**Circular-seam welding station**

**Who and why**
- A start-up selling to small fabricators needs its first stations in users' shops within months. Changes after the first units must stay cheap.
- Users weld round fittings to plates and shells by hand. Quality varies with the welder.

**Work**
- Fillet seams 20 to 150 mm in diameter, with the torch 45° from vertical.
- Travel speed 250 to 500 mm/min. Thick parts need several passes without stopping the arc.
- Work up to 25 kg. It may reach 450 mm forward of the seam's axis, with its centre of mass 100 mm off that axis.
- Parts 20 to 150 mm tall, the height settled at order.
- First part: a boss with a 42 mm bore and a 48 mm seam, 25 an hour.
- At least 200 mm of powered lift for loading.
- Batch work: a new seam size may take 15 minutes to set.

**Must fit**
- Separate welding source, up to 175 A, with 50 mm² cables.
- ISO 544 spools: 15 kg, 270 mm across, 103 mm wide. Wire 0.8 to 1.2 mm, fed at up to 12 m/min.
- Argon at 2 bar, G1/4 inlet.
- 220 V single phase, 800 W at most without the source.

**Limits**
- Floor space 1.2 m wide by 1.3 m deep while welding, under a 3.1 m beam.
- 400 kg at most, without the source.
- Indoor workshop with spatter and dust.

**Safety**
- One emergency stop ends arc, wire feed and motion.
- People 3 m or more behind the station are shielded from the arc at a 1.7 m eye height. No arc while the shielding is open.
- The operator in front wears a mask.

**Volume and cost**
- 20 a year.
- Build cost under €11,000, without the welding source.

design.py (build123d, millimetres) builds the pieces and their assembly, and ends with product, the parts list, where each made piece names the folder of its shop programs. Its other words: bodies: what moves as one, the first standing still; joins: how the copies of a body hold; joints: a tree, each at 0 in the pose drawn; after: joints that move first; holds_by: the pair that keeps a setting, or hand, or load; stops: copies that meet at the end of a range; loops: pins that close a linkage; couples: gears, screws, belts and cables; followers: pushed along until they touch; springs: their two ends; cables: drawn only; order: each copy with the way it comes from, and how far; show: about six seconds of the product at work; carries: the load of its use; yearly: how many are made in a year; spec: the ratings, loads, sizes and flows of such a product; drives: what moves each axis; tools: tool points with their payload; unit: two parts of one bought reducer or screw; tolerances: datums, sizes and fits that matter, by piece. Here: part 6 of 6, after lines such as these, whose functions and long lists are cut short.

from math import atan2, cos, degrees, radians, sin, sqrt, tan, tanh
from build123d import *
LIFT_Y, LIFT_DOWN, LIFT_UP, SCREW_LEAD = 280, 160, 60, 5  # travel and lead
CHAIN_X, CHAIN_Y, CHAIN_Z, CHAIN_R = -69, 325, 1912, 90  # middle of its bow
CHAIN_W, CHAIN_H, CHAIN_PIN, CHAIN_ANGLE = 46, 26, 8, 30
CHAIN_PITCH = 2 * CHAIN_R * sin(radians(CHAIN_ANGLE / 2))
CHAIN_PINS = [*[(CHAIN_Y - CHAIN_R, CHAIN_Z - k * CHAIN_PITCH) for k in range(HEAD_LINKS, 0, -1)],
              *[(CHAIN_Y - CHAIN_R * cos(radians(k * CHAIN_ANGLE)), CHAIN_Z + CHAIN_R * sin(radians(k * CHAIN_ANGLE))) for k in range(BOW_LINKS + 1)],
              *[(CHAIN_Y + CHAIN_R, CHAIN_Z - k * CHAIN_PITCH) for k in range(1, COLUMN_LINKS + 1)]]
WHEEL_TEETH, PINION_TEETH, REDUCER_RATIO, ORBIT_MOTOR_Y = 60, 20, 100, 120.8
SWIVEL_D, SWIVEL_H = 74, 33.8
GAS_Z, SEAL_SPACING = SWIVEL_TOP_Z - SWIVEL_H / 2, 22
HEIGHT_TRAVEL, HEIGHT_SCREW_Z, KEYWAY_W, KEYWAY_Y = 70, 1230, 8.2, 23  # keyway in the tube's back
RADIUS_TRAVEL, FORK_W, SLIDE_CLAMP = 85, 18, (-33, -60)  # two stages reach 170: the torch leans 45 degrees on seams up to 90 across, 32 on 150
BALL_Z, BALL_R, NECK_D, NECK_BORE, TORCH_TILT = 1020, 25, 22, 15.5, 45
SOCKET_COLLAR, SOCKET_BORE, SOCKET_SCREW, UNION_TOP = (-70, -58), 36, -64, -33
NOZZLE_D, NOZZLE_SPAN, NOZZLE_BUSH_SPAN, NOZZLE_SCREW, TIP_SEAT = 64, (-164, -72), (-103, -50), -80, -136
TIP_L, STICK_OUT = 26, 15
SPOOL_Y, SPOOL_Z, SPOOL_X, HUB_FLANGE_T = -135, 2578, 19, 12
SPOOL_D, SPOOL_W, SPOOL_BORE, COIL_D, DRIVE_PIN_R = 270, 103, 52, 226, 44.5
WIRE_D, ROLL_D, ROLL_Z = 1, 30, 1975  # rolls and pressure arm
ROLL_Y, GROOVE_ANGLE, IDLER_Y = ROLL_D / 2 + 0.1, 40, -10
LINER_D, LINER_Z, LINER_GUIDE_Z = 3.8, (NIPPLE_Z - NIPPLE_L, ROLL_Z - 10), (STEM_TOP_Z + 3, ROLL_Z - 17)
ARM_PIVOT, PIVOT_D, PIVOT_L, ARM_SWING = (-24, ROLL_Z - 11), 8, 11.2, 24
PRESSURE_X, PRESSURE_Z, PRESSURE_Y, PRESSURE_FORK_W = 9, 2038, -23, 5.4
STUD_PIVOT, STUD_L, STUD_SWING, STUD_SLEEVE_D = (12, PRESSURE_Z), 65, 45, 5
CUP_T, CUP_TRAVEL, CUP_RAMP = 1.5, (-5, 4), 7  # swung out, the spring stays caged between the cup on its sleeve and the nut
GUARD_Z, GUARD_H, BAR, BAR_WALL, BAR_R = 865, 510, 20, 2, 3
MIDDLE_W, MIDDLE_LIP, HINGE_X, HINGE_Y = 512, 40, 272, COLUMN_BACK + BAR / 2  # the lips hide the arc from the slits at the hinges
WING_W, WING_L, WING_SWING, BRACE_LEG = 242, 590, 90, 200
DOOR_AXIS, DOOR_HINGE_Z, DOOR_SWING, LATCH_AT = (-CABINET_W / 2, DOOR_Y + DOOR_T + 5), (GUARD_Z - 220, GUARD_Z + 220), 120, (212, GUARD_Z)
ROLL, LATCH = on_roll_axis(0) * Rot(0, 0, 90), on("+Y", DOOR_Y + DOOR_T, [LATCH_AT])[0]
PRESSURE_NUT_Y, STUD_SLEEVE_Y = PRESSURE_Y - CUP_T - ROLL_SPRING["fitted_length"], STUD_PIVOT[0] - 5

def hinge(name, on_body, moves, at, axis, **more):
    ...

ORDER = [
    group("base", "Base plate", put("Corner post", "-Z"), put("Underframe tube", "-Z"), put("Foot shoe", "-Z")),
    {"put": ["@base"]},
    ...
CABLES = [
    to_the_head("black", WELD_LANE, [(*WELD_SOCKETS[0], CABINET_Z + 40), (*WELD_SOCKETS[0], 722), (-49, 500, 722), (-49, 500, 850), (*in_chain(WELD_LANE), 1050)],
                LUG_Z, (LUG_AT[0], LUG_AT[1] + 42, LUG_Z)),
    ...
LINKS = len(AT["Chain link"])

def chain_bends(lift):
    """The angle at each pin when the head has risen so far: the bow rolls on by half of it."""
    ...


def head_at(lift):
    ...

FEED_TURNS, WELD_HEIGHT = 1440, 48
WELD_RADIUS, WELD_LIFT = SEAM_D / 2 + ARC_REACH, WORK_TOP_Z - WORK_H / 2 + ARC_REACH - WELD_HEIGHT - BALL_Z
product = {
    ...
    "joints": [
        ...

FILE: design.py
        {"name": "pressure cup", "type": "slide", "on": "stud", "moves": "cup", "at": [PRESSURE_X, PRESSURE_Y, PRESSURE_Z], "axis": [0, -1, 0], "range": list(CUP_TRAVEL)},
        hinge("pressure arm", "spindle", "pressure arm", (PRESSURE_X, *ARM_PIVOT), "+X", range=[-3, ARM_SWING], after={"pressure release": STUD_SWING},
              holds_by="load"),  # its spring holds it on the wire
        hinge("idler", "pressure arm", "idler", (0, IDLER_Y, ROLL_Z), "-X"),
        hinge("spool", "spindle", "spool", (SPOOL_X + SPOOL_W / 2, SPOOL_Y, SPOOL_Z), "-X", holds_by=["Friction disc-1", "Spool hub-1"]),
        hinge("right screen", "frame", "right wing", (HINGE_X, HINGE_Y, GUARD_Z), "+Z", range=[0, WING_SWING], holds_by=["Hinge washer-1", "Hinge rail-1"]),
        hinge("left screen", "frame", "left wing", (-HINGE_X, HINGE_Y, GUARD_Z), "-Z", range=[0, WING_SWING], holds_by=["Hinge washer-4", "Hinge rail-4"]),
        hinge("door", "frame", "door", (*DOOR_AXIS, GUARD_Z), "+Z", range=[0, DOOR_SWING], after={"door latch": 90}, lifts_off=True, holds_by="hand"),
        hinge("door latch", "door", "latch", LATCH.position, "+Y", range=[0, 90], holds_by=["Latch cam-1", "Latch body-1"]),
        *[hinge(f"chain {k + 1}", f"link {k}" if k else "head", f"link {k + 1}", (CHAIN_X, *CHAIN_PINS[k]), "-X", range=[-2 - bend, CHAIN_ANGLE + 5 - bend], limp=True)
          for k, bend in enumerate(chain_bends(0))],
    ],
    "loops": [{"between": [f"link {LINKS}", "frame"], "at": [CHAIN_X, *CHAIN_PINS[-1]], "axis": [1, 0, 0]}],
    "stops": [
        *[{"joint": "height", "at": end, "between": ["Slide screw-1", "Torch tube-1"]} for end in (0, HEIGHT_TRAVEL)],
        *[{"joint": "reach", "at": end, "between": ["Reach screw-1", "Slide body-1"]} for end in (0, RADIUS_TRAVEL)],
        *[{"joint": "radius", "at": end, "between": ["Clamp screw-1", "Carrier-1"]} for end in (0, RADIUS_TRAVEL)],
        {"joint": "pressure arm", "at": ARM_SWING, "between": ["Pressure arm-1", "Feed plate-1"]},
        {"joint": "pressure release", "at": 0, "between": ["Stud sleeve-1", "Pressure arm-1"]},
        *[{"joint": "pressure cup", "at": end, "between": ["Pressure cup-1", stop]} for end, stop in zip(CUP_TRAVEL, ("Stud sleeve-1", "Pressure nut-1"))],
        {"joint": "door", "at": 0, "between": ["Cabinet door-1", "Cabinet shell-1"]},
        {"joint": "door", "at": DOOR_SWING, "between": ["Cabinet door-1", "Door stop-1"]},
        *[{"joint": joint, "at": end, "between": [f"Stop pin-{k}", f"Stop lug-{k}"]} for k, joint in enumerate(("right screen", "left screen"), 1) for end in (0, WING_SWING)],
    ],
    "couples": [
        {"follows": "lift screw", "drive": "lift", "ratio": -360 / SCREW_LEAD, "between": ["Ball screw-1", "Ball nut-1"], "unit": True},
        {"follows": "orbit pinion", "drive": "orbit", "between": ["Motor pulley-1", "Spindle pulley-1"], "belt": "Belt-1"},
        {"follows": "orbit rotor", "drive": "orbit pinion", "ratio": REDUCER_RATIO, "between": ["Reducer input-1", "Reducer output-1"], "unit": True},
    ],
    "followers": [{"joint": "pressure cup", "between": ["Pressure cup-1", "Pressure arm-1"], "toward": -1}],
    "springs": [{"copy": "Roll spring-1", "from": ["cup", [PRESSURE_X, PRESSURE_Y - CUP_T, PRESSURE_Z]], "to": ["stud", [PRESSURE_X, PRESSURE_NUT_Y, PRESSURE_Z]]}],
    "drives": [
        {"joint": "lift", "by": ["Lift motor-1", "Lift rotor-1"], "rated": 1400, "peak": 4200, "speed": 100, "brake": True},  # 1.27 N m on a lead of 5, at 90 %
        {"joint": "orbit", "by": ["Orbit motor-1", "Orbit rotor-1"], "rated": 20, "peak": 36, "speed": 60},  # 3000 rpm over 300; the servo's torque is limited to what the belt carries
        {"joint": "wire feed", "by": ["Feed motor-1", "Feed shaft-1"], "rated": 2, "peak": 4, "speed": 960},  # 15 m of wire a minute
    ],
    "tools": [{"on": "Contact tip-1", "at": [0, 0, BALL_Z + TIP_SEAT - TIP_L], "payload_kg": 2}],
    "carries": [{"on": ["Locator-1"], "newtons": 250}],
    "tolerances": {"together": [*[["Head back", plate] for plate in ("Head floor", "Head roof", "Saddle")],
                                *[["Lift back", plate] for plate in ("Lower plate", "Upper plate", "Lift pad")]]},
    "cables": CABLES,
    "order": ORDER,
    "show": [
        {"move": {**head_at(LIFT_UP), "right screen": 60, "left screen": 60, "reach": RADIUS_TRAVEL}, "seconds": 0.9, "steady": True},
        {"move": {"height": WELD_HEIGHT, "radius": WELD_RADIUS - RADIUS_TRAVEL, "torch.lean": -TORCH_TILT}, "seconds": 0.8},
        {"move": {**head_at(0), "right screen": 30, "left screen": 30}, "seconds": 0.65, "steady": True},
        {"move": {**head_at(-CHAIN_PITCH), "right screen": 0, "left screen": 0}, "seconds": 0.5, "steady": True},
        {"move": head_at(WELD_LIFT), "seconds": 1, "steady": True},
        {"move": {"orbit": 370, "wire feed": FEED_TURNS, "idler": FEED_TURNS * ROLL_D / 19, "spool": FEED_TURNS * ROLL_D / COIL_D}, "seconds": 6.2, "steady": True},
        {"move": head_at(-CHAIN_PITCH), "seconds": 1, "steady": True},
    ],
    "spec": {
        "grams": 335000,
        "volts": 220, "watts": 800, "mates": [["Gas inlet-1", "G1/4"]],
        "flows": [{"of": "argon", "bar": 2, "in": [-SWIVEL_D / 2 - 12, 0, GAS_Z], "out": [2.7, 0, LINER_Z[0] + 2]},  # through the swivel and the stem
                  {"of": "argon", "bar": 0.2, "in": [0, 0, BALL_Z + UNION_TOP - 2], "out": [5, 0, BALL_Z + NOZZLE_SPAN[0] + 2]}],  # through the torch
    },
}
